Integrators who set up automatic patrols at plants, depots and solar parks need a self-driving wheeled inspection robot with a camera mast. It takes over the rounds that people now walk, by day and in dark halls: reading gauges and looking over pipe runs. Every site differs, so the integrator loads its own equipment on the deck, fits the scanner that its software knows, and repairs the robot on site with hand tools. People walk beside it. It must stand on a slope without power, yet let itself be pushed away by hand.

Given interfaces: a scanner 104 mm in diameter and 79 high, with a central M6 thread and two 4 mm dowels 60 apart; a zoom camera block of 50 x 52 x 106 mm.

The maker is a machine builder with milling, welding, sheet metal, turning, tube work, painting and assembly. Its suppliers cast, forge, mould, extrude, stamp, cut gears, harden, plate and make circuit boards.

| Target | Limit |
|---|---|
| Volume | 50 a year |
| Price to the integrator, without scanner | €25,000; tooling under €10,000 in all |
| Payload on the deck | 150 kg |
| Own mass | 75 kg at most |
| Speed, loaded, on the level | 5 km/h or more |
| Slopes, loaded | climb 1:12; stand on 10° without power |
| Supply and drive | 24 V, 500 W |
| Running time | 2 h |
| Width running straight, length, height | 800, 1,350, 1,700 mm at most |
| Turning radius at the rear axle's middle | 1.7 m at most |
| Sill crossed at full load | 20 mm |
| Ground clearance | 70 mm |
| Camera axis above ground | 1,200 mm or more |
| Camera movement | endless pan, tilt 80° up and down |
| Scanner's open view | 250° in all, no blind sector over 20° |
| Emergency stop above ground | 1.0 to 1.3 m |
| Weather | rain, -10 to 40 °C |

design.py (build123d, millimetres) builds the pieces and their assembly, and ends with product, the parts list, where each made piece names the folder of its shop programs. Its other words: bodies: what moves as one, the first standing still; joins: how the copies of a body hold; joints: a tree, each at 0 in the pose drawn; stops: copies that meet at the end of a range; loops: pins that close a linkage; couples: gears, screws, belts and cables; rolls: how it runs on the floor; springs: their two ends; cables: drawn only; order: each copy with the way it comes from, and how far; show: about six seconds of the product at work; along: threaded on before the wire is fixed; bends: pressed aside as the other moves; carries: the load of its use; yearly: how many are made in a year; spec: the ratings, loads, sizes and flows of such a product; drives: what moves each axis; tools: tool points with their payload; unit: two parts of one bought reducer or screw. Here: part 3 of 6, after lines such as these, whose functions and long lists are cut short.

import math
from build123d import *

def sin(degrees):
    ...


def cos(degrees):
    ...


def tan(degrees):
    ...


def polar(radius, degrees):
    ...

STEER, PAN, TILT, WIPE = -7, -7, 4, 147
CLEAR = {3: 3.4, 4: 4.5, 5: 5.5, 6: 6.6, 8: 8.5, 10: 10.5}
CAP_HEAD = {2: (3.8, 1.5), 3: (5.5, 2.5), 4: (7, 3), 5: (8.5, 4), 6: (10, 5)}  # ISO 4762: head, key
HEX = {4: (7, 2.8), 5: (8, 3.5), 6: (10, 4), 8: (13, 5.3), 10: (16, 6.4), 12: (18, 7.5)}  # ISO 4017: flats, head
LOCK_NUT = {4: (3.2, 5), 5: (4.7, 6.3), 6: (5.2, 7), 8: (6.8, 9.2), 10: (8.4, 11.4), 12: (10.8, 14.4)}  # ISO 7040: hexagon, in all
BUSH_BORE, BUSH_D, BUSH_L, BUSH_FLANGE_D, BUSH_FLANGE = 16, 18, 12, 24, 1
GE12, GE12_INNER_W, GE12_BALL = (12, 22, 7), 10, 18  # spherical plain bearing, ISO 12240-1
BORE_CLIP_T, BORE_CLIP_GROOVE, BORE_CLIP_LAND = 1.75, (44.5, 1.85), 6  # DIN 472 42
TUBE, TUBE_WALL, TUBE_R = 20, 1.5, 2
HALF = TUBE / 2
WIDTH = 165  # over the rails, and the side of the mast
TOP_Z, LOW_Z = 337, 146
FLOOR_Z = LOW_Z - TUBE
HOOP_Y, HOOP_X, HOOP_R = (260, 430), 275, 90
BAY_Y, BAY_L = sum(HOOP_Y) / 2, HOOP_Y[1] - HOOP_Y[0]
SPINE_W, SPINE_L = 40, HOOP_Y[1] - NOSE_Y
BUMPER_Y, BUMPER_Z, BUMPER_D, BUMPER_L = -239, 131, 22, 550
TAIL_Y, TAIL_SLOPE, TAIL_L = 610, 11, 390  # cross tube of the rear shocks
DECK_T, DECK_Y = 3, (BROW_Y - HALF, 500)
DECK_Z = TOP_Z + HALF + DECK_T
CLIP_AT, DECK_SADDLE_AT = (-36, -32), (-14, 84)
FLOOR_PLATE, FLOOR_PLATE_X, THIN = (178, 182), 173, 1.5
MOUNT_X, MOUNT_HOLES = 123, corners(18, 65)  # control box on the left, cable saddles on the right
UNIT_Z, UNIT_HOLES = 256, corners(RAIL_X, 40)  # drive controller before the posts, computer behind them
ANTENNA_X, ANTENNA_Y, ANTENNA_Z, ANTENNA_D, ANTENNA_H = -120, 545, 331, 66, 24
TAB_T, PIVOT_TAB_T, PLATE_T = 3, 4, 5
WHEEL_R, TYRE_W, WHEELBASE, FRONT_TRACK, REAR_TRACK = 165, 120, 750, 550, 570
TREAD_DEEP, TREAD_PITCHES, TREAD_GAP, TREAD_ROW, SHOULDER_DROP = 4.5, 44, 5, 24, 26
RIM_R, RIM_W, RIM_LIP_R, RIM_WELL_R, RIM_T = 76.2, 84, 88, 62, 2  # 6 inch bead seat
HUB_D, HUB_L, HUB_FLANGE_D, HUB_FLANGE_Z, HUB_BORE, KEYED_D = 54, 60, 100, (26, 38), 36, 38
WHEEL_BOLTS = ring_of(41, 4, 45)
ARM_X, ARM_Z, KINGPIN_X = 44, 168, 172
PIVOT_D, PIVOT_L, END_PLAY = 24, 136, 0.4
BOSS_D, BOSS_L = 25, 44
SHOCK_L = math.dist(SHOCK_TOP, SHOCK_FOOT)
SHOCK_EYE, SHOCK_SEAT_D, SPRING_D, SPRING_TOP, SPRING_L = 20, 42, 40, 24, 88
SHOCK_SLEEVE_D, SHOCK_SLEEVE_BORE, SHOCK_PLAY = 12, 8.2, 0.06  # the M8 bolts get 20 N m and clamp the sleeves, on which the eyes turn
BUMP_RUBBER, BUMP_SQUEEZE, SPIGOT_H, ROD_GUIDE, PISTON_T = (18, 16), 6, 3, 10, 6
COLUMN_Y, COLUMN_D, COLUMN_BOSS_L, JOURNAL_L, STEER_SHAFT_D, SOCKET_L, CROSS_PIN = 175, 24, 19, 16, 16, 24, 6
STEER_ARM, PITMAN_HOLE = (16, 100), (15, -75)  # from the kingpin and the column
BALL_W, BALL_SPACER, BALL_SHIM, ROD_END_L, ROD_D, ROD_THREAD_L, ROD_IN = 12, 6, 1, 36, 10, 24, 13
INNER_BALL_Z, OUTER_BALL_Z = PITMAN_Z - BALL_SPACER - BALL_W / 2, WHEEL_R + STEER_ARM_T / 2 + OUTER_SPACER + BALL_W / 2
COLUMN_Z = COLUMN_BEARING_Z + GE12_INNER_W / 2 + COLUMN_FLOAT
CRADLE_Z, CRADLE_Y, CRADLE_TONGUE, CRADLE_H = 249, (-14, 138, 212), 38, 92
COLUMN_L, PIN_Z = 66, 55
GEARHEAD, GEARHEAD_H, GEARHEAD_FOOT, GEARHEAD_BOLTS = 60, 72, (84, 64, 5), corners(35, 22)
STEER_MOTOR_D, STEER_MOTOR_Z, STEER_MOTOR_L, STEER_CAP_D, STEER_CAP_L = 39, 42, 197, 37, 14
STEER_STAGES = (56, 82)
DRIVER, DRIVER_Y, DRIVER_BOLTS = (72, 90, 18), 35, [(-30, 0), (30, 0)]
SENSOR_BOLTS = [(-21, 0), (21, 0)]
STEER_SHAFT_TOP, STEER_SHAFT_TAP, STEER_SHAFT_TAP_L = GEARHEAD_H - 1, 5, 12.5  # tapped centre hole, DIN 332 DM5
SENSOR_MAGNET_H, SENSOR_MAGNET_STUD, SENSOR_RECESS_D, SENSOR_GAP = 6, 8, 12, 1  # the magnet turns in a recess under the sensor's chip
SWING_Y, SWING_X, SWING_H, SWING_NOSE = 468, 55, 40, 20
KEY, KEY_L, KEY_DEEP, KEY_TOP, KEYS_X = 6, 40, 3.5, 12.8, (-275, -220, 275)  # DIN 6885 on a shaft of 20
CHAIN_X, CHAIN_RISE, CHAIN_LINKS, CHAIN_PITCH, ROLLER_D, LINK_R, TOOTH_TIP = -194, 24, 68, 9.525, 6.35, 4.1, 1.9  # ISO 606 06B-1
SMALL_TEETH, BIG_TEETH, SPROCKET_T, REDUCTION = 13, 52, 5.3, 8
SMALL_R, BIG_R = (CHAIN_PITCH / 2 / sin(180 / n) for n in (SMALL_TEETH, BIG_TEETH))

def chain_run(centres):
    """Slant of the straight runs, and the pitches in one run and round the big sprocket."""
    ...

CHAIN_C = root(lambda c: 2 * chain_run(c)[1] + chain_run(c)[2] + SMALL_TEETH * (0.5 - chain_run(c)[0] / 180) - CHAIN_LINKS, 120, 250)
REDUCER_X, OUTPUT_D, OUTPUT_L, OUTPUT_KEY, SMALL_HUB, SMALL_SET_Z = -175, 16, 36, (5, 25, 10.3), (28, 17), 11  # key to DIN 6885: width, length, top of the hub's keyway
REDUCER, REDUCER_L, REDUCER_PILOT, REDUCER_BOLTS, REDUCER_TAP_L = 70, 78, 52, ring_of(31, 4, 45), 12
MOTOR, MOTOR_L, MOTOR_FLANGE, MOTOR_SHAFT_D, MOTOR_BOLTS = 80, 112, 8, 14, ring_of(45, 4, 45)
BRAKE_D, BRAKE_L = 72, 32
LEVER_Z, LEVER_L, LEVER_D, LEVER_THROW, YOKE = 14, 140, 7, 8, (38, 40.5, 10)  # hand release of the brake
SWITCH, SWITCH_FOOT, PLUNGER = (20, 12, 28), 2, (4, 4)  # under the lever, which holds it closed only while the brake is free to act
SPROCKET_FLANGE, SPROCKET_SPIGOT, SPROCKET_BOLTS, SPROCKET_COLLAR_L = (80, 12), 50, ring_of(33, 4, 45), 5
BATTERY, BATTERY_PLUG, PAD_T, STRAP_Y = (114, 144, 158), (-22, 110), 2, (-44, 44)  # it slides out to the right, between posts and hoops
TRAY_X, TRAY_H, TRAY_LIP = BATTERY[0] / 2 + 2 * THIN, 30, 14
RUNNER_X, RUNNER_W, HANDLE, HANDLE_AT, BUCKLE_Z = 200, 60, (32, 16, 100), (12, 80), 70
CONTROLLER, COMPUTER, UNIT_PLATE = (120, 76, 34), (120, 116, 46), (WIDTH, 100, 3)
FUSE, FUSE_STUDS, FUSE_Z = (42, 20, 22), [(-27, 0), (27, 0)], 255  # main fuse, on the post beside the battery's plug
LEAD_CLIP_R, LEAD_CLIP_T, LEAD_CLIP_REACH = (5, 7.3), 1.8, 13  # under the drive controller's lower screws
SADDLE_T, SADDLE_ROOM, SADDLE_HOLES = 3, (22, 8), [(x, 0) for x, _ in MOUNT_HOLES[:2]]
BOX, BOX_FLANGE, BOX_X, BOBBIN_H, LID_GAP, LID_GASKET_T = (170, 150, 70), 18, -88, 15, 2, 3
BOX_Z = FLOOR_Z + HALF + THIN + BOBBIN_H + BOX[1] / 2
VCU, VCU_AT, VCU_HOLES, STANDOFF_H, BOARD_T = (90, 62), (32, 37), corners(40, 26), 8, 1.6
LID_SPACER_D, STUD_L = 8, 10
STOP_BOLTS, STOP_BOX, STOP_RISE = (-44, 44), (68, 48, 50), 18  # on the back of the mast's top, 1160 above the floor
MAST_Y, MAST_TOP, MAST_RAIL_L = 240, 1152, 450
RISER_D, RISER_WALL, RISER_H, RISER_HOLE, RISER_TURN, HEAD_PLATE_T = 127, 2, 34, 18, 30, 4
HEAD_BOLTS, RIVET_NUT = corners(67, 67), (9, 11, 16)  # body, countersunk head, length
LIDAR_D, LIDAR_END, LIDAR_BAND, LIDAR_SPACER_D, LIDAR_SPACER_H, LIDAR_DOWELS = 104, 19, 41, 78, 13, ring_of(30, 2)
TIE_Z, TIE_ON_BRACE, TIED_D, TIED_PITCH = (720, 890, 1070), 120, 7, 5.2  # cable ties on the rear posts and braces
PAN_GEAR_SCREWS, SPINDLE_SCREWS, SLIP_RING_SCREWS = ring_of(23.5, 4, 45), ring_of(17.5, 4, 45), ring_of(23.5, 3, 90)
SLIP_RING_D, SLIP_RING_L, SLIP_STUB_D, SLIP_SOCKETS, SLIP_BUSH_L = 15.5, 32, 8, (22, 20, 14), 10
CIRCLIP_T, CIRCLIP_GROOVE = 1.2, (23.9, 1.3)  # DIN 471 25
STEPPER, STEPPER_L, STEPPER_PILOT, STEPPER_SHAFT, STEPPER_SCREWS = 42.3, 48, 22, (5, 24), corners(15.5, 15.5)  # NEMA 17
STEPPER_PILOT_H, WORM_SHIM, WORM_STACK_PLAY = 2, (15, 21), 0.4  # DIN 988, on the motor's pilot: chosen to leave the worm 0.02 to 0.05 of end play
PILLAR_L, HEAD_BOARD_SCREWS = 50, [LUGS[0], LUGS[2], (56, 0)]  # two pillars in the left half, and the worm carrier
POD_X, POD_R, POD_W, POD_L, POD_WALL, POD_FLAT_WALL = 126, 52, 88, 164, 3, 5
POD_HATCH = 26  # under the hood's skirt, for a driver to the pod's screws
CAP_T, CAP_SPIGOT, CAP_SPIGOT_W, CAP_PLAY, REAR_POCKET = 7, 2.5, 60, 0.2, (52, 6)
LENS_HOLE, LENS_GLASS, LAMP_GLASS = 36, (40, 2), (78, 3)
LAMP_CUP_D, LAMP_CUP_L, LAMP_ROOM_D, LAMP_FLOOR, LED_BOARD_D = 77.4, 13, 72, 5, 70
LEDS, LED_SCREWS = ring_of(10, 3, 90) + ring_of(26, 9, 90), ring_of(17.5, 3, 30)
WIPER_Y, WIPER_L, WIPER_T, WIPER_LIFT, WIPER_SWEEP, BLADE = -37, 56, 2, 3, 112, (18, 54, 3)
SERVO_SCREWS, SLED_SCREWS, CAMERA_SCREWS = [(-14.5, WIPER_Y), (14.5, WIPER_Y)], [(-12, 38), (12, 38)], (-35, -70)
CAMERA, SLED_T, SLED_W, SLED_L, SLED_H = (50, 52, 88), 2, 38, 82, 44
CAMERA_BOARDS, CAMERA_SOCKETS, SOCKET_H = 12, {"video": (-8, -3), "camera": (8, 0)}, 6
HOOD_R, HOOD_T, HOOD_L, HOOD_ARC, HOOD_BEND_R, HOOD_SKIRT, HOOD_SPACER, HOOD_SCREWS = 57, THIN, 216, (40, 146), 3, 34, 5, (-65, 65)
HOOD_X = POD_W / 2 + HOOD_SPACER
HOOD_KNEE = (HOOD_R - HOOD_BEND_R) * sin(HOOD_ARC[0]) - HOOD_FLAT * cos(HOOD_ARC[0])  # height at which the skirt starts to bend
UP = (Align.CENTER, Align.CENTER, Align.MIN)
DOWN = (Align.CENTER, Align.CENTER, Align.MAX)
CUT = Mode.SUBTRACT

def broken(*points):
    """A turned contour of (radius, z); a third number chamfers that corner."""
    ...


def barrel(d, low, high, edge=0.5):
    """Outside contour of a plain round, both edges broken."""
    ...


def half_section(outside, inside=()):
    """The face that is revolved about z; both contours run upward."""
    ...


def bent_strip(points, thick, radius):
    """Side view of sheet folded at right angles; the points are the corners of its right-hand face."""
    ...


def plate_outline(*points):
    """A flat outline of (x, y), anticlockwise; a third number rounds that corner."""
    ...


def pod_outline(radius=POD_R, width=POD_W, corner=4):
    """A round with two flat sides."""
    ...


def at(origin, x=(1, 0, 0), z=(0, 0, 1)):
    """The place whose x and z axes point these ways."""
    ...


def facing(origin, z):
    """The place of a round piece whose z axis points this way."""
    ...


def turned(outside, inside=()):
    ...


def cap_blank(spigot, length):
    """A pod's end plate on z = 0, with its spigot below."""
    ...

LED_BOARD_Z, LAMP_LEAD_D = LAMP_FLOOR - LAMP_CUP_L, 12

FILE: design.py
def make_lamp_cap():
    """A cup whose floor cools the LED board."""
    with BuildPart() as cap:
        add(cap_blank(Face(Wire.make_circle(LAMP_CUP_D / 2)), LAMP_CUP_L))
        with Locations((0, 0, CAP_T)):
            CounterBoreHole(LAMP_ROOM_D / 2, LAMP_GLASS[0] / 2, LAMP_GLASS[1], CAP_T - LED_BOARD_Z)
        with Locations(*LED_SCREWS):
            Hole(3 / 2, LAMP_CUP_L)
        Hole(LAMP_LEAD_D / 2, LAMP_CUP_L)
    return cap.part


def make_led_board():
    with BuildPart() as board:
        with BuildSketch():
            Circle(LED_BOARD_D / 2)
            with Locations(*LED_SCREWS):
                Circle(3.2 / 2, mode=CUT)
        extrude(amount=BOARD_T)
    return board.part


def make_hood():
    """Rolled over the pod, with a skirt on the outer side."""
    first, last = HOOD_ARC
    knee = Vector(HOOD_X - HOOD_BEND_R, HOOD_KNEE)
    with BuildPart() as hood:
        with BuildSketch():
            with BuildLine():
                for t in (0, HOOD_T):
                    Line((HOOD_X + t, -HOOD_SKIRT), (HOOD_X + t, HOOD_KNEE))
                    bend = CenterArc(knee, HOOD_BEND_R + t, 0, first)
                    Line(bend @ 1, polar(HOOD_R + t, first))
                    CenterArc((0, 0), HOOD_R + t, first, last - first)
                Line((HOOD_X, -HOOD_SKIRT), (HOOD_X + HOOD_T, -HOOD_SKIRT))
                Line(polar(HOOD_R, last), polar(HOOD_R + HOOD_T, last))
            make_face()
        extrude(amount=HOOD_L / 2, both=True)
        fillet(hood.edges().filter_by(Axis.X).group_by(Axis.Y)[0], 5)
        with Locations(*[facing((HOOD_X, 0, z), (1, 0, 0)) for z in HOOD_SCREWS]):
            Cylinder(CLEAR[4] / 2, HOOD_T, align=UP, mode=CUT)
    return hood.part


def make_camera_sled():
    """Its flange lies on z = 0; the camera hangs under its long leg."""
    with BuildPart() as sled:
        with BuildSketch(Plane.YZ):
            add(bent_strip([(SLED_H, 0), (CAMERA[1] / 2, 0), (CAMERA[1] / 2, -SLED_L)], SLED_T, SLED_T))
        extrude(amount=SLED_W / 2, both=True)
        with Locations(*SLED_SCREWS, *[facing((0, CAMERA[1] / 2 + SLED_T, z), (0, 1, 0)) for z in CAMERA_SCREWS]):
            Hole(CLEAR[3] / 2, SLED_T)
    return sled.part


def make_wiper_arm():
    with BuildPart() as arm:
        with BuildSketch():
            Circle(5)
            SlotCenterPoint((WIPER_L / 2 - 1, 0), (0, 0), 5)
            add(pod_outline(2.05, 3.1, 0.3), mode=CUT)
        extrude(amount=WIPER_T)
    return arm.part


# ================================================================ standard parts
def make_cap_screw(d, length):
    head, key = CAP_HEAD[d]
    with BuildPart() as screw:
        revolve(half_section(broken((0, -length), (d / 2, -length, 0.1 * d), (d / 2, 0), (head / 2, 0), (head / 2, d, 0.1 * d), (0, d))[1:-1]), Axis.Z)
        with BuildSketch(Plane.XY.offset(d)):
            RegularPolygon(key / 2, 6, major_radius=False)
        extrude(amount=-0.55 * d, mode=CUT)
    return screw.part


def make_button_screw(d, length, head=1.9, high=0.55):
    with BuildPart() as screw:
        Cylinder(d / 2, length, align=DOWN)
        Cylinder(head * d / 2, high * d, align=UP)
        fillet(screw.edges().group_by(Axis.Z)[-1], 0.85 * high * d)
        with BuildSketch(Plane.XY.offset(high * d)):
            RegularPolygon(0.3 * d, 6, major_radius=False)
        extrude(amount=-0.35 * d, mode=CUT)
    return screw.part


def make_set_screw(d, length):
    with BuildPart() as screw:
        Cylinder(d / 2, length, align=DOWN)
        with BuildSketch():
            RegularPolygon(d / 4, 6, major_radius=False)
        extrude(amount=-0.4 * length, mode=CUT)
    return screw.part


def hexagon(flats, high):
    with BuildPart() as block:
        with BuildSketch():
            RegularPolygon(flats / 2, 6, major_radius=False)
        extrude(amount=high)
        revolve(half_section(barrel(1.18 * flats, 0, high, 0.09 * flats)), Axis.Z, mode=Mode.INTERSECT)
    return block.part


def make_bolt(d, length):
    with BuildPart() as bolt:
        add(hexagon(*HEX[d]))
        Cylinder(d / 2, length, align=DOWN)
        chamfer(bolt.edges().group_by(Axis.Z)[0], 0.6)
    return bolt.part


def make_lock_nut(d):
    flats, (high, whole) = HEX[d][0], LOCK_NUT[d]
    with BuildPart() as nut:
        add(hexagon(flats, high))
        with Locations((0, 0, high)):
            Cone(0.47 * flats, 0.4 * flats, whole - high, align=UP)
        Hole(d / 2)
    return nut.part


def make_thin_nut(d):
    with BuildPart() as nut:
        add(hexagon(HEX[d][0], d / 2))
        Hole(d / 2)
    return nut.part


def make_ring(inside, outside, high):
    """Washers, spacers and flat rings."""
    with BuildPart() as ring:
        Cylinder(outside / 2, high, align=UP)
        Hole(inside / 2)
    return ring.part


def make_pin(d, length):
    return turned(barrel(d, 0, length, 0.08 * d))


def make_inner_ring(size):
    d, outside, wide = size
    return make_ring(d, d + 0.32 * (outside - d), wide)


def make_outer_ring(size):
    d, outside, wide = size
    inner = (d + 0.32 * (outside - d)) / 2 + 0.1
    return turned(barrel(outside, 0, wide, 0.3), [(inner, 0), (inner, wide)])


def make_bush():
    low = BUSH_FLANGE - BUSH_L
    return turned([(BUSH_D / 2 - 0.4, low), (BUSH_D / 2, low + 0.8), (BUSH_D / 2, 0), (BUSH_FLANGE_D / 2, 0), (BUSH_FLANGE_D / 2, BUSH_FLANGE)], [(BUSH_BORE / 2, low), (BUSH_BORE / 2, BUSH_FLANGE)])


def make_key():
    with BuildPart() as key:
        with BuildSketch(Plane.YZ):
            SlotOverall(KEY_L, KEY, rotation=90)
        extrude(amount=KEY)
    return key.part


def make_circlip():
    with BuildPart() as clip:
        with BuildSketch():
            with Locations((-0.6, 0)):
                Circle(14.4)
            with Locations((13.6, -3.4), (13.6, 3.4)):
                Circle(2.2)
            Circle(CIRCLIP_GROOVE[0] / 2, mode=CUT)
            Rectangle(20, 2, align=(Align.MIN, Align.CENTER), mode=CUT)
        extrude(amount=CIRCLIP_T)
    return clip.part


def make_bore_circlip():
    r = BORE_CLIP_GROOVE[0] / 2
    with BuildPart() as clip:
        with BuildSketch():
            Circle(r)
            with Locations((0.8, 0)):
                Circle(r - 3.3, mode=CUT)
            with Locations((r - 4, -6), (r - 4, 6)):
                Circle(2.4)
                Circle(1.25, mode=CUT)
            Rectangle(r, 7, align=(Align.MIN, Align.CENTER), mode=CUT)
        extrude(amount=BORE_CLIP_T)
    return clip.part


def make_spherical_inner():
    with BuildPart() as ring:
        Sphere(GE12_BALL / 2)
        Box(GE12_BALL, GE12_BALL, GE12_INNER_W, mode=Mode.INTERSECT)
        Hole(GE12[0] / 2)
    return ring.part


def make_spherical_outer():
    with BuildPart() as ring:
        revolve(half_section(barrel(GE12[1], -GE12[2] / 2, GE12[2] / 2, 0.3)), Axis.Z)
        Sphere(GE12_BALL / 2 + 0.02, mode=CUT)
    return ring.part


def make_lip_seal(inside, outside, high):
    """Its lip is drawn 0.25 into the shaft."""
    r, wall = inside / 2, outside / 2
    return turned([(wall, 0), (wall, high)], [(wall - 1, 0), (wall - 1, high - 1), (r + 1.2, high - 1), (r + 0.8, 0.8), (r - 0.25, 1), (r - 0.25, 1.6), (r + 0.4, high)])


def make_o_ring(inside, cord):
    with BuildPart() as ring:
        Torus((inside + cord) / 2, cord / 2)
    return ring.part


def make_clinch_nut():
    return turned([(2.7, -0.9), (2.7, 0), (3.95, 0), (3.95, 2)], [(2, -0.9), (2, 2)])


def make_stud():
    return turned([(2, 0), (2, STUD_L - 0.45), (1.55, STUD_L)])


def make_weld_stud():
    """ISO 13918 PT, M4 x 12; its flange lies on z = 0."""
    return turned([(2.75, 0), (2.75, 1), (1.8, 1), (1.8, 2), (2, 2), (2, 11.6), (1.6, 12)])


def make_rivet_nut():
    """Its countersunk head is flush with z = 0."""
    body, head, length = RIVET_NUT
    return turned([(body / 2 - 0.5, -length), (body / 2, 0.5 - length), (body / 2, (body - head) / 2), (head / 2, 0)], [(3, -length), (3, -length / 2), (3.6, -length / 2), (3.6, 0)])


def make_pillar():
    """Male and female M4; it stands on z = 0."""
    with BuildPart() as pillar:
        add(hexagon(HEX[4][0], PILLAR_L))
        Cylinder(4 / 2, 8, align=DOWN)
        with Locations((0, 0, PILLAR_L)):
            Hole(4 / 2, 10)
    return pillar.part


def make_pod_plug():
    """Rubber, drawn 0.2 into its hole."""
    r = POD_HATCH / 2
    return turned([(r - 0.6, -POD_FLAT_WALL), (r + 0.2, 1 - POD_FLAT_WALL), (r + 0.2, 0), (r + 2.5, 0), (r + 2, 2)], [(r - 3, -POD_FLAT_WALL), (r - 3, 0), (0, 0)])


def make_socket_cap():
    """Rubber, drawn 0.2 into the socket's nose."""
    return turned([(10, 4.5), (10, 10), (9, 11)], [(7.8, 4.5), (7.8, 9), (0, 9)])


def make_grommet(hole, wall, inside):
    """Its groove runs from z = 0 down through the wall."""
    r = hole / 2
    return turned([(r + 1.5, -wall - 2), (r + 2.5, -wall), (r, -wall), (r, 0), (r + 2.5, 0), (r + 1.5, 2)], [(inside / 2, -wall - 2), (inside / 2, 2)])


def make_tube_plug():
    with BuildPart() as plug:
        Cylinder(BUMPER_D / 2, 3, align=UP)
        fillet(plug.edges().group_by(Axis.Z)[-1], 2)
        Cylinder(BUMPER_D / 2 - 3, 12, align=DOWN)
        with Locations(*[(0, 0, -z) for z in (4, 7.5, 11)]):
            Cylinder(BUMPER_D / 2 - TUBE_WALL + 0.3, 0.8)  # ribs, which bend back in the tube
        Cylinder(BUMPER_D / 2 - 4.2, 12, align=DOWN, mode=CUT)
    return plug.part


def make_block_plug():
    """For the 40 x 20 tube, which ends on z = 0."""
    wide, narrow = SPINE_W - 2 * TUBE_WALL, TUBE - 2 * TUBE_WALL
    with BuildPart() as plug:
        with BuildSketch():
            RectangleRounded(SPINE_W, TUBE, TUBE_R)
        extrude(amount=3)
        fillet(plug.edges().group_by(Axis.Z)[-1], 1.5)
        Box(wide - 3, narrow - 3, 12, align=DOWN)
        with BuildSketch(*[Plane.XY.offset(-z) for z in (4, 7.5, 11)]):
            RectangleRounded(wide, narrow, 1)  # ribs, as they lie bent back in the tube
        extrude(amount=0.8)
        Box(wide - 6, narrow - 6, 12, align=DOWN, mode=CUT)
    return plug.part


def make_rod_end():
    """The ball's bore runs along y, the shank down -z."""
    with BuildPart() as body:
        Cylinder(11, 9, rotation=(90, 0, 0))
        fillet(body.edges().filter_by(GeomType.CIRCLE), 1.3)
        with Locations((0, 0, -ROD_END_L)):
            Cylinder(6.25, ROD_END_L - 9.5, align=UP)
            add(hexagon(14, 5))
            Cylinder(8 / 2, 16, align=UP, mode=CUT)
        Sphere(7.97, mode=CUT)
    return body.part


def make_rod_ball():
    with BuildPart() as ball:
        Sphere(7.94)
        Box(20, BALL_W, 20, mode=Mode.INTERSECT)
        Cylinder(8 / 2, BALL_W, rotation=(90, 0, 0), mode=CUT)
    return ball.part


# ================================================================ bought running gear
def make_rim():
    """Two pressed halves, back to back."""
    bed = [(RIM_WELL_R - 3, 0.0), (RIM_WELL_R + 2, 7), (RIM_WELL_R + 4, 23), (RIM_R, 29), (RIM_R, RIM_W / 2), (RIM_LIP_R - 2, RIM_W / 2), (RIM_LIP_R, RIM_W / 2 + 3)]
    face = [(RIM_LIP_R - 1.5, RIM_W / 2 + 4.2), (RIM_LIP_R - 3, RIM_W / 2 + RIM_T), (RIM_R - RIM_T, RIM_W / 2 + RIM_T), (RIM_R - RIM_T, 30), (RIM_WELL_R + 2, 24), (RIM_WELL_R, 8), (RIM_WELL_R - 5, RIM_T), (HUB_D / 2 + 0.1, RIM_T)]
    half = bed + face
    with BuildPart() as rim:
        with BuildSketch(Plane.XZ):
            add(plate_outline(*half, *[(r, -z) for r, z in half[:0:-1]]))
        revolve(axis=Axis.Z)
        with Locations(*WHEEL_BOLTS):
            Hole(CLEAR[8] / 2)
        with Locations(Location((RIM_WELL_R + 2.5, 0, 16), (0, -60, 0))):  # valve
            Cylinder(4, 26, align=UP)
    return rim.part

def tyre_section(crown, shoulder, wide, bead):
    """From bead to bead over the crown, closed across the beads."""
    edge = math.sqrt(crown**2 - shoulder**2)
    with BuildSketch(Plane.XZ) as section:
        with BuildLine():
            ThreePointArc((edge, -shoulder), (crown, 0), (edge, shoulder))
            for s in (-1, 1):
                ThreePointArc((edge, s * shoulder), (crown - 12, s * (wide - 8)), (crown - 28, s * (wide - 1)))
                ThreePointArc((crown - 28, s * (wide - 1)), (crown - 44, s * wide), (RIM_LIP_R, s * bead))
                Line((RIM_LIP_R, s * bead), (RIM_R, s * bead))
            Line((RIM_R, -bead), (RIM_R, bead))
        make_face()
    return section.sketch


def make_tyre():
    """Turf tread: three staggered rows of chevrons, and a row of blocks over each shoulder."""
    step, crown, outline = 360 / TREAD_PITCHES, WHEEL_R - TREAD_DEEP, tyre_section(WHEEL_R, 37, TYRE_W / 2, RIM_W / 2)
    long, wide, row_pitch = math.pi * WHEEL_R / TREAD_PITCHES - TREAD_GAP / 2, TREAD_ROW / 2, TREAD_ROW + 3
    with BuildPart() as tyre:
        revolve(tyre_section(crown, 35, TYRE_W / 2 - 2, RIM_W / 2), Axis.Z)
        revolve(tyre_section(crown - 4, 33, TYRE_W / 2 - 6.5, RIM_W / 2 - 8), Axis.Z, mode=CUT)
        with BuildPart(mode=Mode.PRIVATE) as pitch:
            for row in (-1, 0, 1):
                turn = step / 2 * (row % 2)
                with BuildSketch(Plane((*polar(crown - 9, turn), row * row_pitch), x_dir=polar(1, turn + 90), z_dir=polar(1, turn))):
                    Polygon((2 - long, -wide), (2 + long, -wide), (long - 2, 0), (2 + long, wide), (2 - long, wide), (-2 - long, 0), align=None)
                extrude(amount=16)
            Sphere(WHEEL_R, rotation=(0, 0, 180), mode=Mode.INTERSECT)
            Sphere(crown - 2, rotation=(0, 0, 180), mode=CUT)
            with BuildSketch(Plane.XZ.rotated((0, 0, -0.35 * step))):
                add(Plane.XZ.to_local_coords(outline.face()))
                add(Plane.XZ.to_local_coords(tyre_section(crown - 2, 34, TYRE_W / 2 - 4, RIM_W / 2).face()), mode=CUT)
                with Locations(*[(WHEEL_R, s * 2 * row_pitch) for s in (-1, 1)]):
                    Rectangle(2 * SHOULDER_DROP, TREAD_ROW, mode=Mode.INTERSECT)
            revolve(axis=Axis.Z, revolution_arc=0.7 * step)
        add([pitch.part.rotate(Axis.Z, (k + 0.25) * step) for k in range(TREAD_PITCHES)])
    return tyre.part


def shock_eye():
    with BuildPart() as eye:
        Cylinder(SHOCK_EYE / 2, SHOCK_EYE, rotation=(90, 0, 0))
        chamfer(eye.edges().filter_by(GeomType.CIRCLE), 2)
    return eye.part


RUBBER_TOP = -SPRING_TOP - SPIGOT_H


def piston_place(stroke):
    """Top of the piston, from the upper eye."""
    return RUBBER_TOP - BUMP_RUBBER[1] + BUMP_SQUEEZE - ROD_GUIDE - stroke


def make_shock_rod(stroke, droop, wire, turns):
    """Upper eye on the origin, with the preload collar and the piston."""
    piston, spigot = piston_place(stroke), SPRING_D / 2 - wire - 0.5
    with BuildPart() as rod:
        add(shock_eye())
        revolve(half_section([(7, piston - PISTON_T), (7, piston), (4, piston), (4, RUBBER_TOP), (spigot, RUBBER_TOP), (spigot, -SPRING_TOP), (SHOCK_SEAT_D / 2, -SPRING_TOP),
                              (SHOCK_SEAT_D / 2, 4 - SPRING_TOP), (15, 7 - SPRING_TOP), (6, 8 - SPRING_TOP), (6, -6)]), Axis.Z)
        Cylinder((SHOCK_SLEEVE_D + SHOCK_PLAY) / 2, SHOCK_EYE, rotation=(90, 0, 0), mode=CUT)
    return rod.part


def make_shock_body(stroke, droop, wire, turns):
    """The damper; its room for the piston sets the stroke."""
    seat, roof, spigot = -SPRING_TOP - SPRING_L, piston_place(stroke) + droop, SPRING_D / 2 - wire - 0.5
    with BuildPart() as body:
        revolve(half_section([(6, 6 - SHOCK_L), (6, 15 - SHOCK_L), (10, 18 - SHOCK_L), (10, seat - 5), (SHOCK_SEAT_D / 2, seat - 3), (SHOCK_SEAT_D / 2, seat), (spigot, seat), (spigot, seat + SPIGOT_H),
                              (10, seat + SPIGOT_H), (10, roof + ROD_GUIDE)]), Axis.Z)
        with Locations((0, 0, roof)):
            Cylinder(7.02, PISTON_T + stroke, align=DOWN, mode=CUT)
            Cylinder(4.02, ROD_GUIDE, align=UP, mode=CUT)
        with Locations((0, 0, -SHOCK_L)):
            add(shock_eye())
            Cylinder((SHOCK_SLEEVE_D + SHOCK_PLAY) / 2, SHOCK_EYE, rotation=(90, 0, 0), mode=CUT)
    return body.part


def make_bump_rubber():
    """On the shock's rod; it takes the last 6 of the stroke."""
    d, length = BUMP_RUBBER
    return turned([(d / 2 - 2, RUBBER_TOP - length), (d / 2, RUBBER_TOP - length / 2), (d / 2, RUBBER_TOP)], [(4, RUBBER_TOP - length), (4, RUBBER_TOP)])


def make_shock_spring(stroke, droop, wire, turns):
    """As fitted, its ends ground flat."""
    radius = (SPRING_D - wire) / 2
    with BuildPart() as spring:
        with BuildLine() as path:
            coil = Helix(SPRING_L / turns, SPRING_L, radius)
        with BuildSketch(Plane(coil @ 0, z_dir=coil % 0)):
            Circle(wire / 2)
        sweep(path=path.line, is_frenet=True)
        Box(2 * SPRING_D, 2 * SPRING_D, SPRING_L, align=UP, mode=Mode.INTERSECT)
    return spring.part


def chain_pins():
    """Where the rollers lie; the big sprocket is on the origin, the small one on +x."""
    slant, run, wrap = chain_run(CHAIN_C)
    lower = CHAIN_LINKS - wrap
    small, pins = Vector(CHAIN_C, 0), []
    for k in range(CHAIN_LINKS):
        if k < run:
            pins.append(Vector(polar(BIG_R, 90 - slant)) + Vector(polar(k * CHAIN_PITCH, -slant)))
        elif k < lower - run:
            pins.append(small + Vector(polar(SMALL_R, 90 - slant - (k - run) * 360 / SMALL_TEETH)))
        elif k < lower:
            pins.append(Vector(polar(BIG_R, slant - 90)) + Vector(polar((lower - k) * CHAIN_PITCH, slant)))
        else:
            pins.append(Vector(polar(BIG_R, slant - 90 - (k - lower) * 360 / BIG_TEETH)))
    return pins


def make_chain():
    pins, inside, plate = chain_pins(), 5.72, 2.6
    with BuildSketch() as plates:
        for p, q in zip(pins, pins[1:] + pins[:1]):
            with Locations(Location((p + q) / 2, (0, 0, math.degrees(math.atan2(q.Y - p.Y, q.X - p.X))))):
                Rectangle(CHAIN_PITCH, 6)
        with Locations(*pins):
            Circle(LINK_R)
    with BuildPart() as chain:
        for z in (-inside / 2 - plate, inside / 2):
            extrude(Pos(0, 0, z) * plates.sketch, plate, dir=(0, 0, 1))
        with Locations(*pins):
            Cylinder(ROLLER_D / 2, inside)
    return chain.part


def sprocket_outline(teeth, radius):
    """A gap lies on +x."""
    seat = ROLLER_D / 2 + 0.04
    with BuildSketch() as gap:
        Circle(seat)
        x, y = polar(seat, 122)
        Polygon((x, -y), (x + 8, -y - 8 * tan(32)), (x + 8, y + 8 * tan(32)), (x, y), align=None)
    with BuildSketch() as outline:
        Circle(radius + TOOTH_TIP)
        with PolarLocations(radius, teeth):
            add(gap.sketch, mode=CUT)
    return outline.sketch


def make_big_sprocket():
    """A plain plate, with no holes for a finger."""
    with BuildPart() as sprocket:
        extrude(sprocket_outline(BIG_TEETH, BIG_R), SPROCKET_T / 2, both=True)
        Hole(SPROCKET_SPIGOT / 2)
        with Locations(*SPROCKET_BOLTS):
            Hole(CLEAR[6] / 2)
    return sprocket.part


def make_small_sprocket():
    """Its hub points away from the reducer."""
    (hub_d, hub_l), (key, _, keyway) = SMALL_HUB, OUTPUT_KEY
    with BuildPart() as sprocket:
        extrude(sprocket_outline(SMALL_TEETH, SMALL_R), SPROCKET_T / 2, both=True)
        Cylinder(hub_d / 2, hub_l, align=DOWN)
        Hole(OUTPUT_D / 2)
        Box(keyway, key, 2 * OUTPUT_L, align=(Align.MIN, Align.CENTER, Align.CENTER), mode=CUT)
        with Locations(facing((0, 0, -SMALL_SET_Z), (1, 0, 0))):
            Cylinder(5 / 2, hub_d, align=UP, mode=CUT)
    return sprocket.part


def make_reducer():
    """Its face is z = 0; the motor sits on +z."""
    with BuildPart() as case:
        Cylinder(REDUCER / 2, REDUCER_L, align=UP)
        Cylinder(REDUCER_PILOT / 2, PLATE_T, align=DOWN)
        with BuildSketch(Plane.XY.offset(REDUCER_L)):
            RectangleRounded(MOTOR, MOTOR, 8)
        extrude(amount=-16)
        revolve(half_section([(OUTPUT_D / 2 + 0.05, -PLATE_T), (OUTPUT_D / 2 + 0.05, 14), (23, 14), (23, REDUCER_L - 3), (35, REDUCER_L - 3), (35, REDUCER_L)]), Axis.Z, mode=CUT)
        with Locations(*[(x, y, REDUCER_TAP_L) for x, y in REDUCER_BOLTS], *[(x, y, REDUCER_L) for x, y in MOTOR_BOLTS]):
            Cylinder(5 / 2, REDUCER_TAP_L, align=DOWN, mode=CUT)
    return case.part


def make_reducer_output():
    """Planet carrier and keyed shaft."""
    key, long, keyway = OUTPUT_KEY
    with BuildPart() as shaft:
        revolve(half_section([(OUTPUT_D / 2 - 0.5, -OUTPUT_L), (OUTPUT_D / 2, 0.5 - OUTPUT_L), (OUTPUT_D / 2, 14.1), (22.5, 14.1), (22.5, 44)]), Axis.Z)
        with Locations((0, 0, 44)):
            Hole(6.05, 20)
        with Locations((0, 0, 2 - OUTPUT_L)):
            Box(keyway - 0.3, key, long, align=(Align.MIN, Align.CENTER, Align.MIN))
    return shaft.part


def make_reducer_input():
    """Sun pinion with the hub that takes the motor's keyed shaft."""
    with BuildPart() as sun:
        revolve(half_section([(6, 24.1), (6, 44.1), (22.95, 44.1), (22.95, 50), (14, 50), (14, REDUCER_L - 4)]), Axis.Z)
        with Locations((0, 0, 50)):
            Cylinder(MOTOR_SHAFT_D / 2, 30, align=UP, mode=CUT)
            Box(9.3, 5, 30, align=(Align.MIN, Align.CENTER, Align.MIN), mode=CUT)
    return sun.part


def make_drive_motor():
    """Housing and stator; the flange's face is z = 0."""
    with BuildPart() as motor:
        with BuildSketch():
            RectangleRounded(MOTOR, MOTOR, 8)
        extrude(amount=MOTOR_L)
        Cylinder(35, 3, align=DOWN)
        with Locations(*[(1.08 * x, 1.08 * y, MOTOR_FLANGE) for x, y in MOTOR_BOLTS]):
            Cylinder(9.5, MOTOR_L, align=UP, mode=CUT)
        with Locations(*MOTOR_BOLTS):
            Hole(CLEAR[5] / 2)
        revolve(half_section([(7.05, -3), (7.05, 16), (21.5, 16), (21.5, MOTOR_L - 16), (5.05, MOTOR_L - 16), (5.05, MOTOR_L)]), Axis.Z, mode=CUT)
        with Locations(facing((-MOTOR / 2, 0, MOTOR_L - 24), (-1, 0, 0))):
            Cylinder(9, 12, align=UP)  # power socket
    return motor.part


def make_drive_rotor():
    with BuildPart() as rotor:
        revolve(half_section([(6.5, 50 - REDUCER_L), (MOTOR_SHAFT_D / 2, 50.5 - REDUCER_L), (MOTOR_SHAFT_D / 2, 16.1), (21, 16.1), (21, MOTOR_L - 16.1), (5, MOTOR_L - 16.1), (5, MOTOR_L + BRAKE_L + 10)]), Axis.Z)
        with Locations((0, 0, -25)):
            Box(9, 5, 20, align=(Align.MIN, Align.CENTER, Align.MIN))
    return rotor.part


def make_brake():
    with BuildPart() as brake:
        revolve(half_section(barrel(BRAKE_D, 0, BRAKE_L, 0.8), [(29, 0), (29, 5.6), (9.5, 5.6), (9.5, BRAKE_L)]), Axis.Z)
        with Locations(facing((1 - BRAKE_D / 2, 0, 20), (-1, 0, 0))):
            Cylinder(5, 8, align=UP)
        _, outer, wide = YOKE
        with Locations(*[facing((0, s * (BRAKE_D / 2 - 1), LEVER_Z), (0, s, 0)) for s in (-1, 1)]):  # pins of the release lever
            Cylinder(2.5, outer + 1 - BRAKE_D / 2, align=UP)
        for turn, side in ((0, -1), (LEVER_THROW, 1)):  # and its two stops
            with Locations(Pos(0, 0, LEVER_Z) * Rot(0, -turn, 0) * Pos(outer - 3, 0, side * (wide / 2 + 2))):
                Box(6, 10, 4)
    return brake.part


def make_brake_lever():
    """Latches open, so that the robot can be pushed without power; it turns about y."""
    inner, outer, wide = YOKE
    with BuildPart() as lever:
        with BuildSketch():
            Circle(outer)
            Circle(inner, mode=CUT)
            with Locations((-6, 0)):
                Rectangle(2 * outer, 3 * outer, align=(Align.MAX, Align.CENTER), mode=CUT)
        extrude(amount=wide / 2, both=True)
        Cylinder(2.55, 3 * outer, rotation=(90, 0, 0), mode=CUT)
        with Locations(facing((inner + 1, 0, 0), (1, 0, 0))):
            Cylinder(LEVER_D / 2, LEVER_L - inner - 1, align=UP)
        with Locations((LEVER_L, 0)):
            Sphere(10)
    return lever.part


def make_lever_switch():
    """Its plunger stands on z = 0."""
    with BuildPart() as switch:
        Box(*SWITCH, align=DOWN)
        fillet(switch.edges().filter_by(Axis.Z), 1.5)
        with Locations((-SWITCH[0] / 2, 0, -SWITCH[2])):
            Box(SWITCH_FOOT, SWITCH[1] - 3, SWITCH[2] - 8, align=(Align.MAX, Align.CENTER, Align.MIN))  # on the motor's housing
        Cylinder(PLUNGER[0] / 2, 2 * PLUNGER[1], align=DOWN, mode=CUT)
    return switch.part


def make_switch_plunger():
    """As the lever presses it, 2 in."""
    d, out = PLUNGER
    return turned(barrel(d, -out, out, 0.8))


def make_brake_disc():
    return turned([(28.5, 0.05), (28.5, 5.55), (9, 5.55), (9, 14)], [(5, 0.05), (5, 14)])


def make_drive_encoder():
    with BuildPart() as encoder:
        Cylinder(24, 18, align=UP)
        fillet(encoder.edges().group_by(Axis.Z)[-1], 2)
        Cylinder(18, 14, align=UP, mode=CUT)
        with Locations(facing((-23, 0, 9), (-1, 0, 0))):
            Cylinder(6, 10, align=UP)
    return encoder.part


def make_code_disc():
    return turned([(8, 3), (8, 7), (16, 7), (16, 8)], [(5, 3), (5, 8)])


def make_steering_gearmotor():
    """Right-angle head on z = 0, planetary stages and motor toward -y."""
    with BuildPart() as unit:
        with BuildSketch():
            RectangleRounded(*GEARHEAD_FOOT[:2], 4)
            with Locations(*GEARHEAD_BOLTS):
                Circle(CLEAR[5] / 2, mode=CUT)
        extrude(amount=GEARHEAD_FOOT[2])
        with BuildSketch():
            RectangleRounded(GEARHEAD, GEARHEAD, 5)
        extrude(amount=GEARHEAD_H)
        with Locations(facing((0, 0, STEER_MOTOR_Z), (0, -1, 0))):
            Cylinder(STEER_STAGES[0] / 2, STEER_STAGES[1], align=UP)
            Cylinder(STEER_MOTOR_D / 2, STEER_MOTOR_L, align=UP)
        r = STEER_SHAFT_D / 2 + 0.05
        revolve(half_section([(r, 0), (r, 12), (22.2, 12), (22.2, 24), (r, 24), (r, GEARHEAD_H)]), Axis.Z, mode=CUT)
        with Locations(*[(x, y, GEARHEAD_H) for x, y in SENSOR_BOLTS]):
            Hole(3 / 2, 7)
    return unit.part


def make_steering_motor_cap():
    return turned(broken((STEER_CAP_D / 2, 0), (STEER_CAP_D / 2, STEER_CAP_L - 2, 2), (7, STEER_CAP_L - 2), (6, STEER_CAP_L)))


def make_steering_output():
    low, r = COLUMN_Z + COLUMN_L - SOCKET_L + 2 - CRADLE_Z, STEER_SHAFT_D / 2 - 0.01
    with BuildPart() as shaft:
        revolve(half_section([(r - 0.6, low), (r, low + 0.6), (r, 12.1), (22, 12.1), (22, 16), (14, 23.9), (r, 23.9), (r, STEER_SHAFT_TOP)]), Axis.Z)
        with Locations(facing((0, 0, COLUMN_Z + PIN_Z - CRADLE_Z), (1, 0, 0))):
            Cylinder(CROSS_PIN / 2, STEER_SHAFT_D, mode=CUT)
        with Locations((0, 0, STEER_SHAFT_TOP)):
            Hole(STEER_SHAFT_TAP / 2, STEER_SHAFT_TAP_L)
    return shaft.part


def make_sensor_magnet():
    """The angle sensor's target: a magnet let into the head of a brass screw, which keeps it off the steel shaft."""
    with BuildPart() as target:
        add(hexagon(HEX[STEER_SHAFT_TAP][0], SENSOR_MAGNET_H))
        Cylinder(STEER_SHAFT_TAP / 2, SENSOR_MAGNET_STUD, align=DOWN)
        chamfer(target.edges().group_by(Axis.Z)[0], 0.5)
    return target.part


def make_steering_sensor():
    with BuildPart() as sensor:
        with BuildSketch():
            SlotOverall(52, 14)
            with Locations(*SENSOR_BOLTS):
                Circle(CLEAR[3] / 2, mode=CUT)
        extrude(amount=3)
        Cylinder(16, 14, align=UP)
        Cylinder(SENSOR_RECESS_D / 2, STEER_SHAFT_TOP + SENSOR_MAGNET_H + SENSOR_GAP - GEARHEAD_H, align=UP, mode=CUT)
    return sensor.part


# ================================================================ bought electrics
def finned_case(size, fins, deep=6):
    """A box on z = 0 with fins along x on top."""
    with BuildPart() as case:
        with BuildSketch():
            RectangleRounded(*size[:2], 3)
        extrude(amount=size[2])
        with Locations((0, 0, size[2])), GridLocations(0, (size[1] - 8) / fins, 1, fins):
            Box(size[0], (size[1] - 8) / fins - 2.5, deep, align=DOWN, mode=CUT)
    return case.part


def make_eared_unit(size, half, fins=0):
    """A cased unit with an ear for M4 at each end."""
    with BuildPart() as unit:
        with BuildSketch():
            RectangleRounded(2 * half + 12, 16, 3)
            with Locations((-half, 0), (half, 0)):
                Circle(CLEAR[4] / 2, mode=CUT)
        extrude(amount=3)
        if fins:
            add(finned_case(size, fins, 4))
        else:
            Box(*size, align=UP)
            with Locations((-size[0] / 4, 0, size[2]), (size[0] / 4, 0, size[2])):
                Cylinder(4, 5, align=UP)  # terminals
    return unit.part


def make_fuse_holder():
    """With a sealed cover; the lead enters at one end and leaves at the other."""
    with BuildPart() as holder:
        Box(*FUSE, align=UP)
        fillet(holder.edges().filter_by(Axis.X).group_by(Axis.Z)[-1], 4)
        with BuildSketch():
            RectangleRounded(2 * FUSE_STUDS[1][0] + 12, 16, 3)
            with Locations(*FUSE_STUDS):
                Circle(CLEAR[4] / 2, mode=CUT)
        extrude(amount=3)
        with Locations(*FUSE_STUDS):
            Cylinder(6.5 / 2, 1.2, align=UP, mode=CUT)  # for the flanges of the weld studs
    return holder.part


def make_steering_driver():
    with BuildPart() as driver:
        with BuildSketch():
            RectangleRounded(*DRIVER[:2], 2)
        extrude(amount=DRIVER[2])
        with Locations(*[(x, y, DRIVER[2]) for x, y in DRIVER_BOLTS]):
            CounterBoreHole(CLEAR[4] / 2, 4.2, DRIVER[2] - 3)
    return driver.part


def make_wall_unit(size, fins, sockets=()):
    """A finned case on a plate that spans two frame posts."""
    with BuildPart() as unit:
        with BuildSketch():
            RectangleRounded(*UNIT_PLATE[:2], 4)
            with Locations(*UNIT_HOLES):
                Circle(CLEAR[5] / 2, mode=CUT)
        extrude(amount=UNIT_PLATE[2])
        add(finned_case(size, fins))
        for x, y in sockets:
            with Locations((x, y, size[2] + 10)):
                Cylinder(7, 20, align=DOWN)  # M12 socket
    return unit.part


def make_battery():
    with BuildPart() as battery:
        Box(*BATTERY, align=UP)
        fillet(battery.edges(), 6)
        with Locations((BATTERY[0] / 2, *BATTERY_PLUG)):
            Box(24, 16, 30)  # keyed power plug
        out, wide, long = HANDLE
        with BuildSketch(Plane.XZ.offset(-HANDLE_AT[0])):
            with Locations((BATTERY[0] / 2, HANDLE_AT[1])):
                RectangleRounded(2 * out, long, 12)
                RectangleRounded(2 * out - 12, long - 12, 6, mode=CUT)
        extrude(amount=wide / 2, both=True)
    return battery.part


def make_strap():
    """Round battery, tray and spine; z = 0 is the tray's underside."""
    top, side = THIN + PAD_T + BATTERY[2], BATTERY[0] / 2
    half = [(SPINE_W / 2, -TUBE), (TRAY_X, 0), (TRAY_X, TRAY_LIP), (side, top - 3.5), (side - 3.5, top)]
    with BuildPart() as strap:
        with BuildSketch(Plane.XZ):
            inside = plate_outline(*half, *[(-x, z) for x, z in half[::-1]])
            add(Face(inside.outer_wire().offset_2d(1.2)))
            add(inside, mode=CUT)
        extrude(amount=12.5, both=True)
        with Locations((TRAY_X + 2, 0, BUCKLE_Z)):
            Box(5, 30, 36)  # cam buckle, on the open side
    return strap.part


def make_bobbin():
    with BuildPart() as bobbin:
        Cylinder(7.5, BOBBIN_H, align=UP)
        with Locations((0, 0, BOBBIN_H / 2)):
            Cylinder(4 / 2, BOBBIN_H + 2 * STUD_L)
    return bobbin.part


def make_saddle():
    """Holds cables that run along y down on a plate."""
    (wide, high), half = SADDLE_ROOM, MOUNT_HOLES[-1][0]
    with BuildPart() as saddle:
        with BuildSketch(Plane.XZ):
            add(plate_outline((-half - 5, 0), (-wide / 2, 0), (-wide / 2, high, 3), (wide / 2, high, 3), (wide / 2, 0), (half + 5, 0), (half + 5, SADDLE_T), (wide / 2 + 2, SADDLE_T),
                              (wide / 2 + 2, high + 2, 5), (-wide / 2 - 2, high + 2, 5), (-wide / 2 - 2, SADDLE_T), (-half - 5, SADDLE_T)))
        extrude(amount=6, both=True)
        with Locations((-half, 0), (half, 0)):
            Hole(CLEAR[4] / 2)
    return saddle.part


def make_panel_unit(d, front, behind):
    """A switch or socket through a panel whose face is z = 0."""
    return turned([(d / 2 - 1, -behind), (d / 2 - 1, -10), (d / 2, -10), (d / 2, 0), (d / 2 + 3, 0), (d / 2 + 3, 3), (d / 2, 4), (d / 2, front)])


def make_stop_station():
    with BuildPart() as station:
        with BuildSketch():
            RectangleRounded(2 * STOP_BOLTS[1] + 14, 18, 4)
            with Locations(*[(x, 0) for x in STOP_BOLTS]):
                Circle(CLEAR[5] / 2, mode=CUT)
        extrude(amount=3)
        with BuildSketch():
            with Locations((0, STOP_RISE)):
                RectangleRounded(*STOP_BOX[:2], 6)
        extrude(amount=STOP_BOX[2])
    return station.part


def make_stop_button():
    with BuildPart() as button:
        revolve(half_section([(14.5, 0), (14.5, 11), (11, 11), (11, 20), (20, 24), (20, 36)]), Axis.Z)
        fillet(button.edges().group_by(Axis.Z)[-1], 6)
    return button.part


def make_antenna():
    with BuildPart() as antenna:
        Cylinder(ANTENNA_D / 2, ANTENNA_H, align=UP)
        fillet(antenna.edges().group_by(Axis.Z)[-1], 12)
        Cylinder(6 / 2, 10, align=UP, mode=CUT)
    return antenna.part


def make_p_clip():
    """Hangs under z = 0; the cable runs along y."""
    with BuildPart() as clip:
        with BuildSketch(Plane.XZ):
            with Locations((-12, -4)):
                Circle(4)
            with Locations((-3, -1)):
                Rectangle(18, 2)
            with Locations((-12, -4)):
                Circle(2.7, mode=CUT)
        extrude(amount=6, both=True)
        Hole(CLEAR[5] / 2)
    return clip.part


def make_lead_clip():
    """Stands on z = 0 with its screw on the axis; the leads run along y."""
    inner, outer = LEAD_CLIP_R
    with BuildPart() as clip:
        with BuildSketch(Plane.XZ):
            with Locations((-LEAD_CLIP_REACH, 0)):
                Rectangle(LEAD_CLIP_REACH + 6, LEAD_CLIP_T, align=(Align.MIN, Align.MIN))
            with Locations((-LEAD_CLIP_REACH, outer)):
                Circle(outer)
                Circle(inner, mode=CUT)
        extrude(amount=6, both=True)
        Hole(CLEAR[5] / 2)
    return clip.part


def make_cable_tie():
    """Round a mast post and the cables behind it."""
    with BuildPart() as tie:
        inside = plate_outline((-HALF, -HALF, TUBE_R), (HALF, -HALF, TUBE_R), (HALF, HALF, 1), (HALF - 1, HALF + TIED_D + 0.4, 3), (1 - HALF, HALF + TIED_D + 0.4, 3), (-HALF, HALF, 1))
        with BuildSketch():
            add(Face(inside.outer_wire().offset_2d(0.9)))
            add(inside, mode=CUT)
        extrude(amount=3.6)
    return tie.part


def make_lidar_base():
    with BuildPart() as base:
        revolve(half_section(broken((0, 0), (LIDAR_D / 2, 0, 1), (LIDAR_D / 2, LIDAR_END), (LIDAR_D / 2 - 3, LIDAR_END), (LIDAR_D / 2 - 3, 13), (14, 13), (14, 22), (6, 22), (6, 44), (0, 44))[1:-1]), Axis.Z)
        Cylinder(6 / 2, 12, align=UP, mode=CUT)
        with Locations(*LIDAR_DOWELS):
            Cylinder(4.05 / 2, 6, align=UP, mode=CUT)
        with Locations(facing((0, LIDAR_D / 2 - 2, 8), (0, 1, 0))):
            Cylinder(5.5, 12, align=UP)
    return base.part


def make_lidar_window():
    return make_ring(LIDAR_D - 6, LIDAR_D - 1, LIDAR_BAND)


def make_lidar_cap():
    return turned(broken((LIDAR_D / 2, 0), (LIDAR_D / 2, LIDAR_END, 1.5), (0, LIDAR_END))[:-1], [(LIDAR_D / 2 - 3, 0), (LIDAR_D / 2 - 3, LIDAR_END - 3), (0, LIDAR_END - 3)])


def make_lidar_rotor():
    """Lens frame with emitter and receiver, between its two boards."""
    with BuildPart() as rotor:
        revolve(half_section([(45, 22.1), (45, 25), (32, 25), (32, 62), (45, 62), (45, 65)]), Axis.Z)
        with Locations(*[facing((x, 0, 42), (0, -1, 0)) for x in (-15, 15)]):
            Cylinder(13, 38, align=UP)
        with Locations((0, 0, 44.1)):
            Hole(6.03, 30)
    return rotor.part


def make_stepper():
    """NEMA 17; the flange's face is z = 0, the shaft points up."""
    with BuildPart() as motor:
        Box(STEPPER, STEPPER, STEPPER_L, align=DOWN)
        chamfer(motor.edges().filter_by(Axis.Z), 4.5)
        revolve(half_section([(STEPPER_PILOT / 2, 0), (STEPPER_PILOT / 2, STEPPER_PILOT_H)], [(7.5, 0), (7.5, STEPPER_PILOT_H)]), Axis.Z)
        revolve(half_section([(11, 10 - STEPPER_L), (11, -9), (2.53, -9), (2.53, 0)]), Axis.Z, mode=CUT)
        with Locations(*STEPPER_SCREWS):
            Hole(3 / 2, 4.5)
        with Locations((0, -STEPPER / 2, 5 - STEPPER_L)):
            Box(14, 8, 7)  # keyed socket
    return motor.part


def make_stepper_rotor():
    d, length = STEPPER_SHAFT
    with BuildPart() as rotor:
        revolve(half_section([(10.8, 10.1 - STEPPER_L), (10.8, -9.1), (d / 2, -9.1), (d / 2, length - 0.3), (d / 2 - 0.3, length)]), Axis.Z)
        with Locations((0, d / 2, length)):
            Box(d, 1, 15, align=DOWN, mode=CUT)
    return rotor.part


def make_slip_ring():
    with BuildPart() as stator:
        revolve(half_section([(28, -2.5), (28, 0), (SLIP_RING_D / 2, 0), (SLIP_RING_D / 2, SLIP_RING_L)]), Axis.Z)
        with Locations((0, 0, SLIP_RING_L)):
            Hole(SLIP_STUB_D / 2 - 0.02, SLIP_RING_L - 4)
        with Locations(*SLIP_RING_SCREWS):
            Hole(CLEAR[3] / 2)
        with Locations((0, 0, -2.5)):
            Box(*SLIP_SOCKETS, rotation=(0, 0, RISER_TURN), align=DOWN)  # keyed sockets for the mast's two cables
    return stator.part


def make_slip_ring_rotor():
    return turned(barrel(SLIP_STUB_D - 0.1, 4.1, SLIP_RING_L + 16, 0.3))


def make_hall_switch():
    return turned(barrel(5, 0, 26, 0.3))


def make_camera():
    """Zoom block; its lens looks along +z, 0.5 behind the cap's spigot."""
    wide, high, long = CAMERA
    with BuildPart() as camera:
        with Locations((0, 0, -16)):
            Box(wide, high, long - 16, align=DOWN)
        fillet(camera.edges().filter_by(Axis.Z), 3)
        revolve(half_section([(19, -16), (19, -0.5), (16, -0.5), (15, -3)]), Axis.Z)
        with Locations(*[facing((0, high / 2, z), (0, 1, 0)) for z in CAMERA_SCREWS]):
            Hole(3 / 2, 5)
        with Locations((0, 0, -long)):
            Box(wide - 4, high - 4, CAMERA_BOARDS, align=DOWN)  # encoder boards
        with Locations((0, 0, -long - CAMERA_BOARDS)), Locations(*CAMERA_SOCKETS.values()):
            Box(10, 4.5, SOCKET_H, align=DOWN)  # keyed sockets, reached under the rear cap
    return camera.part


def make_wiper_servo():
    """Its flange lies under z = 0."""
    with BuildPart() as servo:
        with BuildSketch():
            RectangleRounded(36, 11, 3)
            with Locations(*[(x, 0) for x, _ in SERVO_SCREWS]):
                Circle(CLEAR[3] / 2, mode=CUT)
        extrude(amount=-3)
        Box(22, 12, 28, align=DOWN)
        Box(8, 4.5, 28 + SOCKET_H, align=DOWN)  # keyed socket
        revolve(half_section([(4.6, -8), (4.6, -3), (2.03, -3), (2.03, 0)]), Axis.Z, mode=CUT)
    return servo.part


def make_wiper_shaft():
    seat = CAP_SPIGOT + CAP_T + WIPER_LIFT
    with BuildPart() as shaft:
        revolve(half_section([(4.5, -7.9), (4.5, -3.1), (2, -3.1), (2, seat + WIPER_T - 0.1)]), Axis.Z)
        with Locations((-2.5, 0, seat), (2.5, 0, seat)):
            Box(2, 4, WIPER_T, align=UP, mode=CUT)
        with Locations((0, 0, seat + WIPER_T)):
            Hole(2 / 2, 7.5)
    return shaft.part


def make_wiper_blade():
    """Its lip is drawn 0.3 into the window, on which it presses."""
    first, last, wide = BLADE
    with BuildPart() as blade:
        with BuildSketch(Plane.YZ.offset(first)):
            Polygon((-0.3, -0.3), (0.3, -0.3), (0.6, WIPER_LIFT - 1), (wide / 2, WIPER_LIFT - 1), (wide / 2, WIPER_LIFT), (-wide / 2, WIPER_LIFT), (-wide / 2, WIPER_LIFT - 1), (-0.6, WIPER_LIFT - 1), align=None)
        extrude(amount=last - first)
    return blade.part


def make_glass(d, thick):
    return turned(barrel(d - 0.2, 0, thick, 0.2))


def make_lens_plate():
    """Twelve collimators on one plate; z = 0 is the LED board's top."""
    top = CAP_T - LAMP_GLASS[1] - LED_BOARD_Z - BOARD_T
    with BuildPart() as lenses:
        with Locations((0, 0, top)):
            Cylinder(LAMP_ROOM_D / 2 - 0.2, 1.5, align=DOWN)
        with Locations(*LEDS):
            Cone(4, 7.8, top - 1.5, align=UP)
            Cylinder(3.3, 4, align=UP, mode=CUT)
        with Locations(*[(x, y, top) for x, y in LEDS]):
            Cone(2, 6.5, 1.2, align=DOWN, mode=CUT)
    return lenses.part


# ================================================================ places
SIDES = (-1, 1)
X, Y, Z = Vector(1, 0, 0), Vector(0, 1, 0), Vector(0, 0, 1)
FLIP, HALF_TURN = Rot(180, 0, 0), Rot(0, 0, 180)


def on(place, spots, z=0, flip=False):
    """Places at these (x, y) of a place, z up or down."""
    return [place * Pos(x, y, z) * (FLIP if flip else Pos()) for x, y in spots]


def point(place, x=0, y=0, z=0):
    return (place * Pos(x, y, z)).position


def way(place, x=0, y=0, z=1):
    return point(place, x, y, z) - place.position


def ends(place, length):
    """Places on both ends of a tube that stands on a place, z outward."""
    return [place * FLIP, place * Pos(0, 0, length)]


# frame
MAST = Pos(0, MAST_Y, 0)
TAIL = at((0, TAIL_Y, TOP_Z), X, (0, cos(TAIL_SLOPE), -sin(TAIL_SLOPE)))
BUMPER = facing((0, BUMPER_Y, BUMPER_Z), X)
SWING = at((-PIVOT_L / 2, SWING_Y, WHEEL_R), Y, X)
FLOOR_TOP = FLOOR_Z + HALF + THIN
TRAY = Pos(0, BAY_Y, LOW_Z + HALF)
BOX_AT = at((BOX_X, BAY_Y, BOX_Z), -Y, -X)
LID_AT = BOX_AT * Pos(0, 0, BOX[2] + LID_GAP)
BOBBINS = [Pos(x - MOUNT_X, BAY_Y + y, FLOOR_TOP) for x, y in MOUNT_HOLES]
SADDLE_FEET = [Pos(x + MOUNT_X, BAY_Y + y, FLOOR_TOP) for x, y in MOUNT_HOLES]
CONTROLLER_AT, COMPUTER_AT = at((0, HOOP_Y[0] - HALF, UNIT_Z), X, -Y), at((0, HOOP_Y[1] + HALF, UNIT_Z), -X, Y)
STOP_AT = MAST * at((0, WIDTH / 2, MAST_TOP - HALF), -X, Y)
STOP_INSERTS = on(STOP_AT, [(x, 0) for x in STOP_BOLTS])
INSERTS = on(CONTROLLER_AT, UNIT_HOLES) + on(COMPUTER_AT, UNIT_HOLES) + STOP_INSERTS
FUSE_AT = at((WIDTH / 2, HOOP_Y[0], FUSE_Z), Z, X)
LEAD_CLIPS = [place * Rot(0, 0, 90) for place in on(CONTROLLER_AT, UNIT_HOLES[:2], UNIT_PLATE[2])]
DECK_SADDLE = Pos(*DECK_SADDLE_AT, DECK_Z - DECK_T) * FLIP
GEARHEAD_AT = Pos(0, COLUMN_Y, CRADLE_Z)

# front axle
ARMS = [Rot(0, 0, 90 - 90 * s) * Pos(ARM_X, 0, ARM_Z) for s in SIDES]
PIVOTS = [at((s * ARM_X, -PIVOT_L / 2, ARM_Z), X, Y) for s in SIDES] + [SWING]
BOSSES = [Pos(s * KINGPIN_X, 0, ARM_Z - BOSS_L / 2) for s in SIDES]
COLUMN_AT = Location((0, COLUMN_Y, COLUMN_Z), (0, 0, STEER))


def rod_points(side, column, knuckle):
    """Both balls of a tie rod at these angles."""
    return (Vector(0, COLUMN_Y, INNER_BALL_Z) + Vector(side * PITMAN_HOLE[0], PITMAN_HOLE[1]).rotate(Axis.Z, column),
            Vector(side * KINGPIN_X, 0, OUTER_BALL_Z) + Vector(side * STEER_ARM[0], STEER_ARM[1]).rotate(Axis.Z, knuckle))
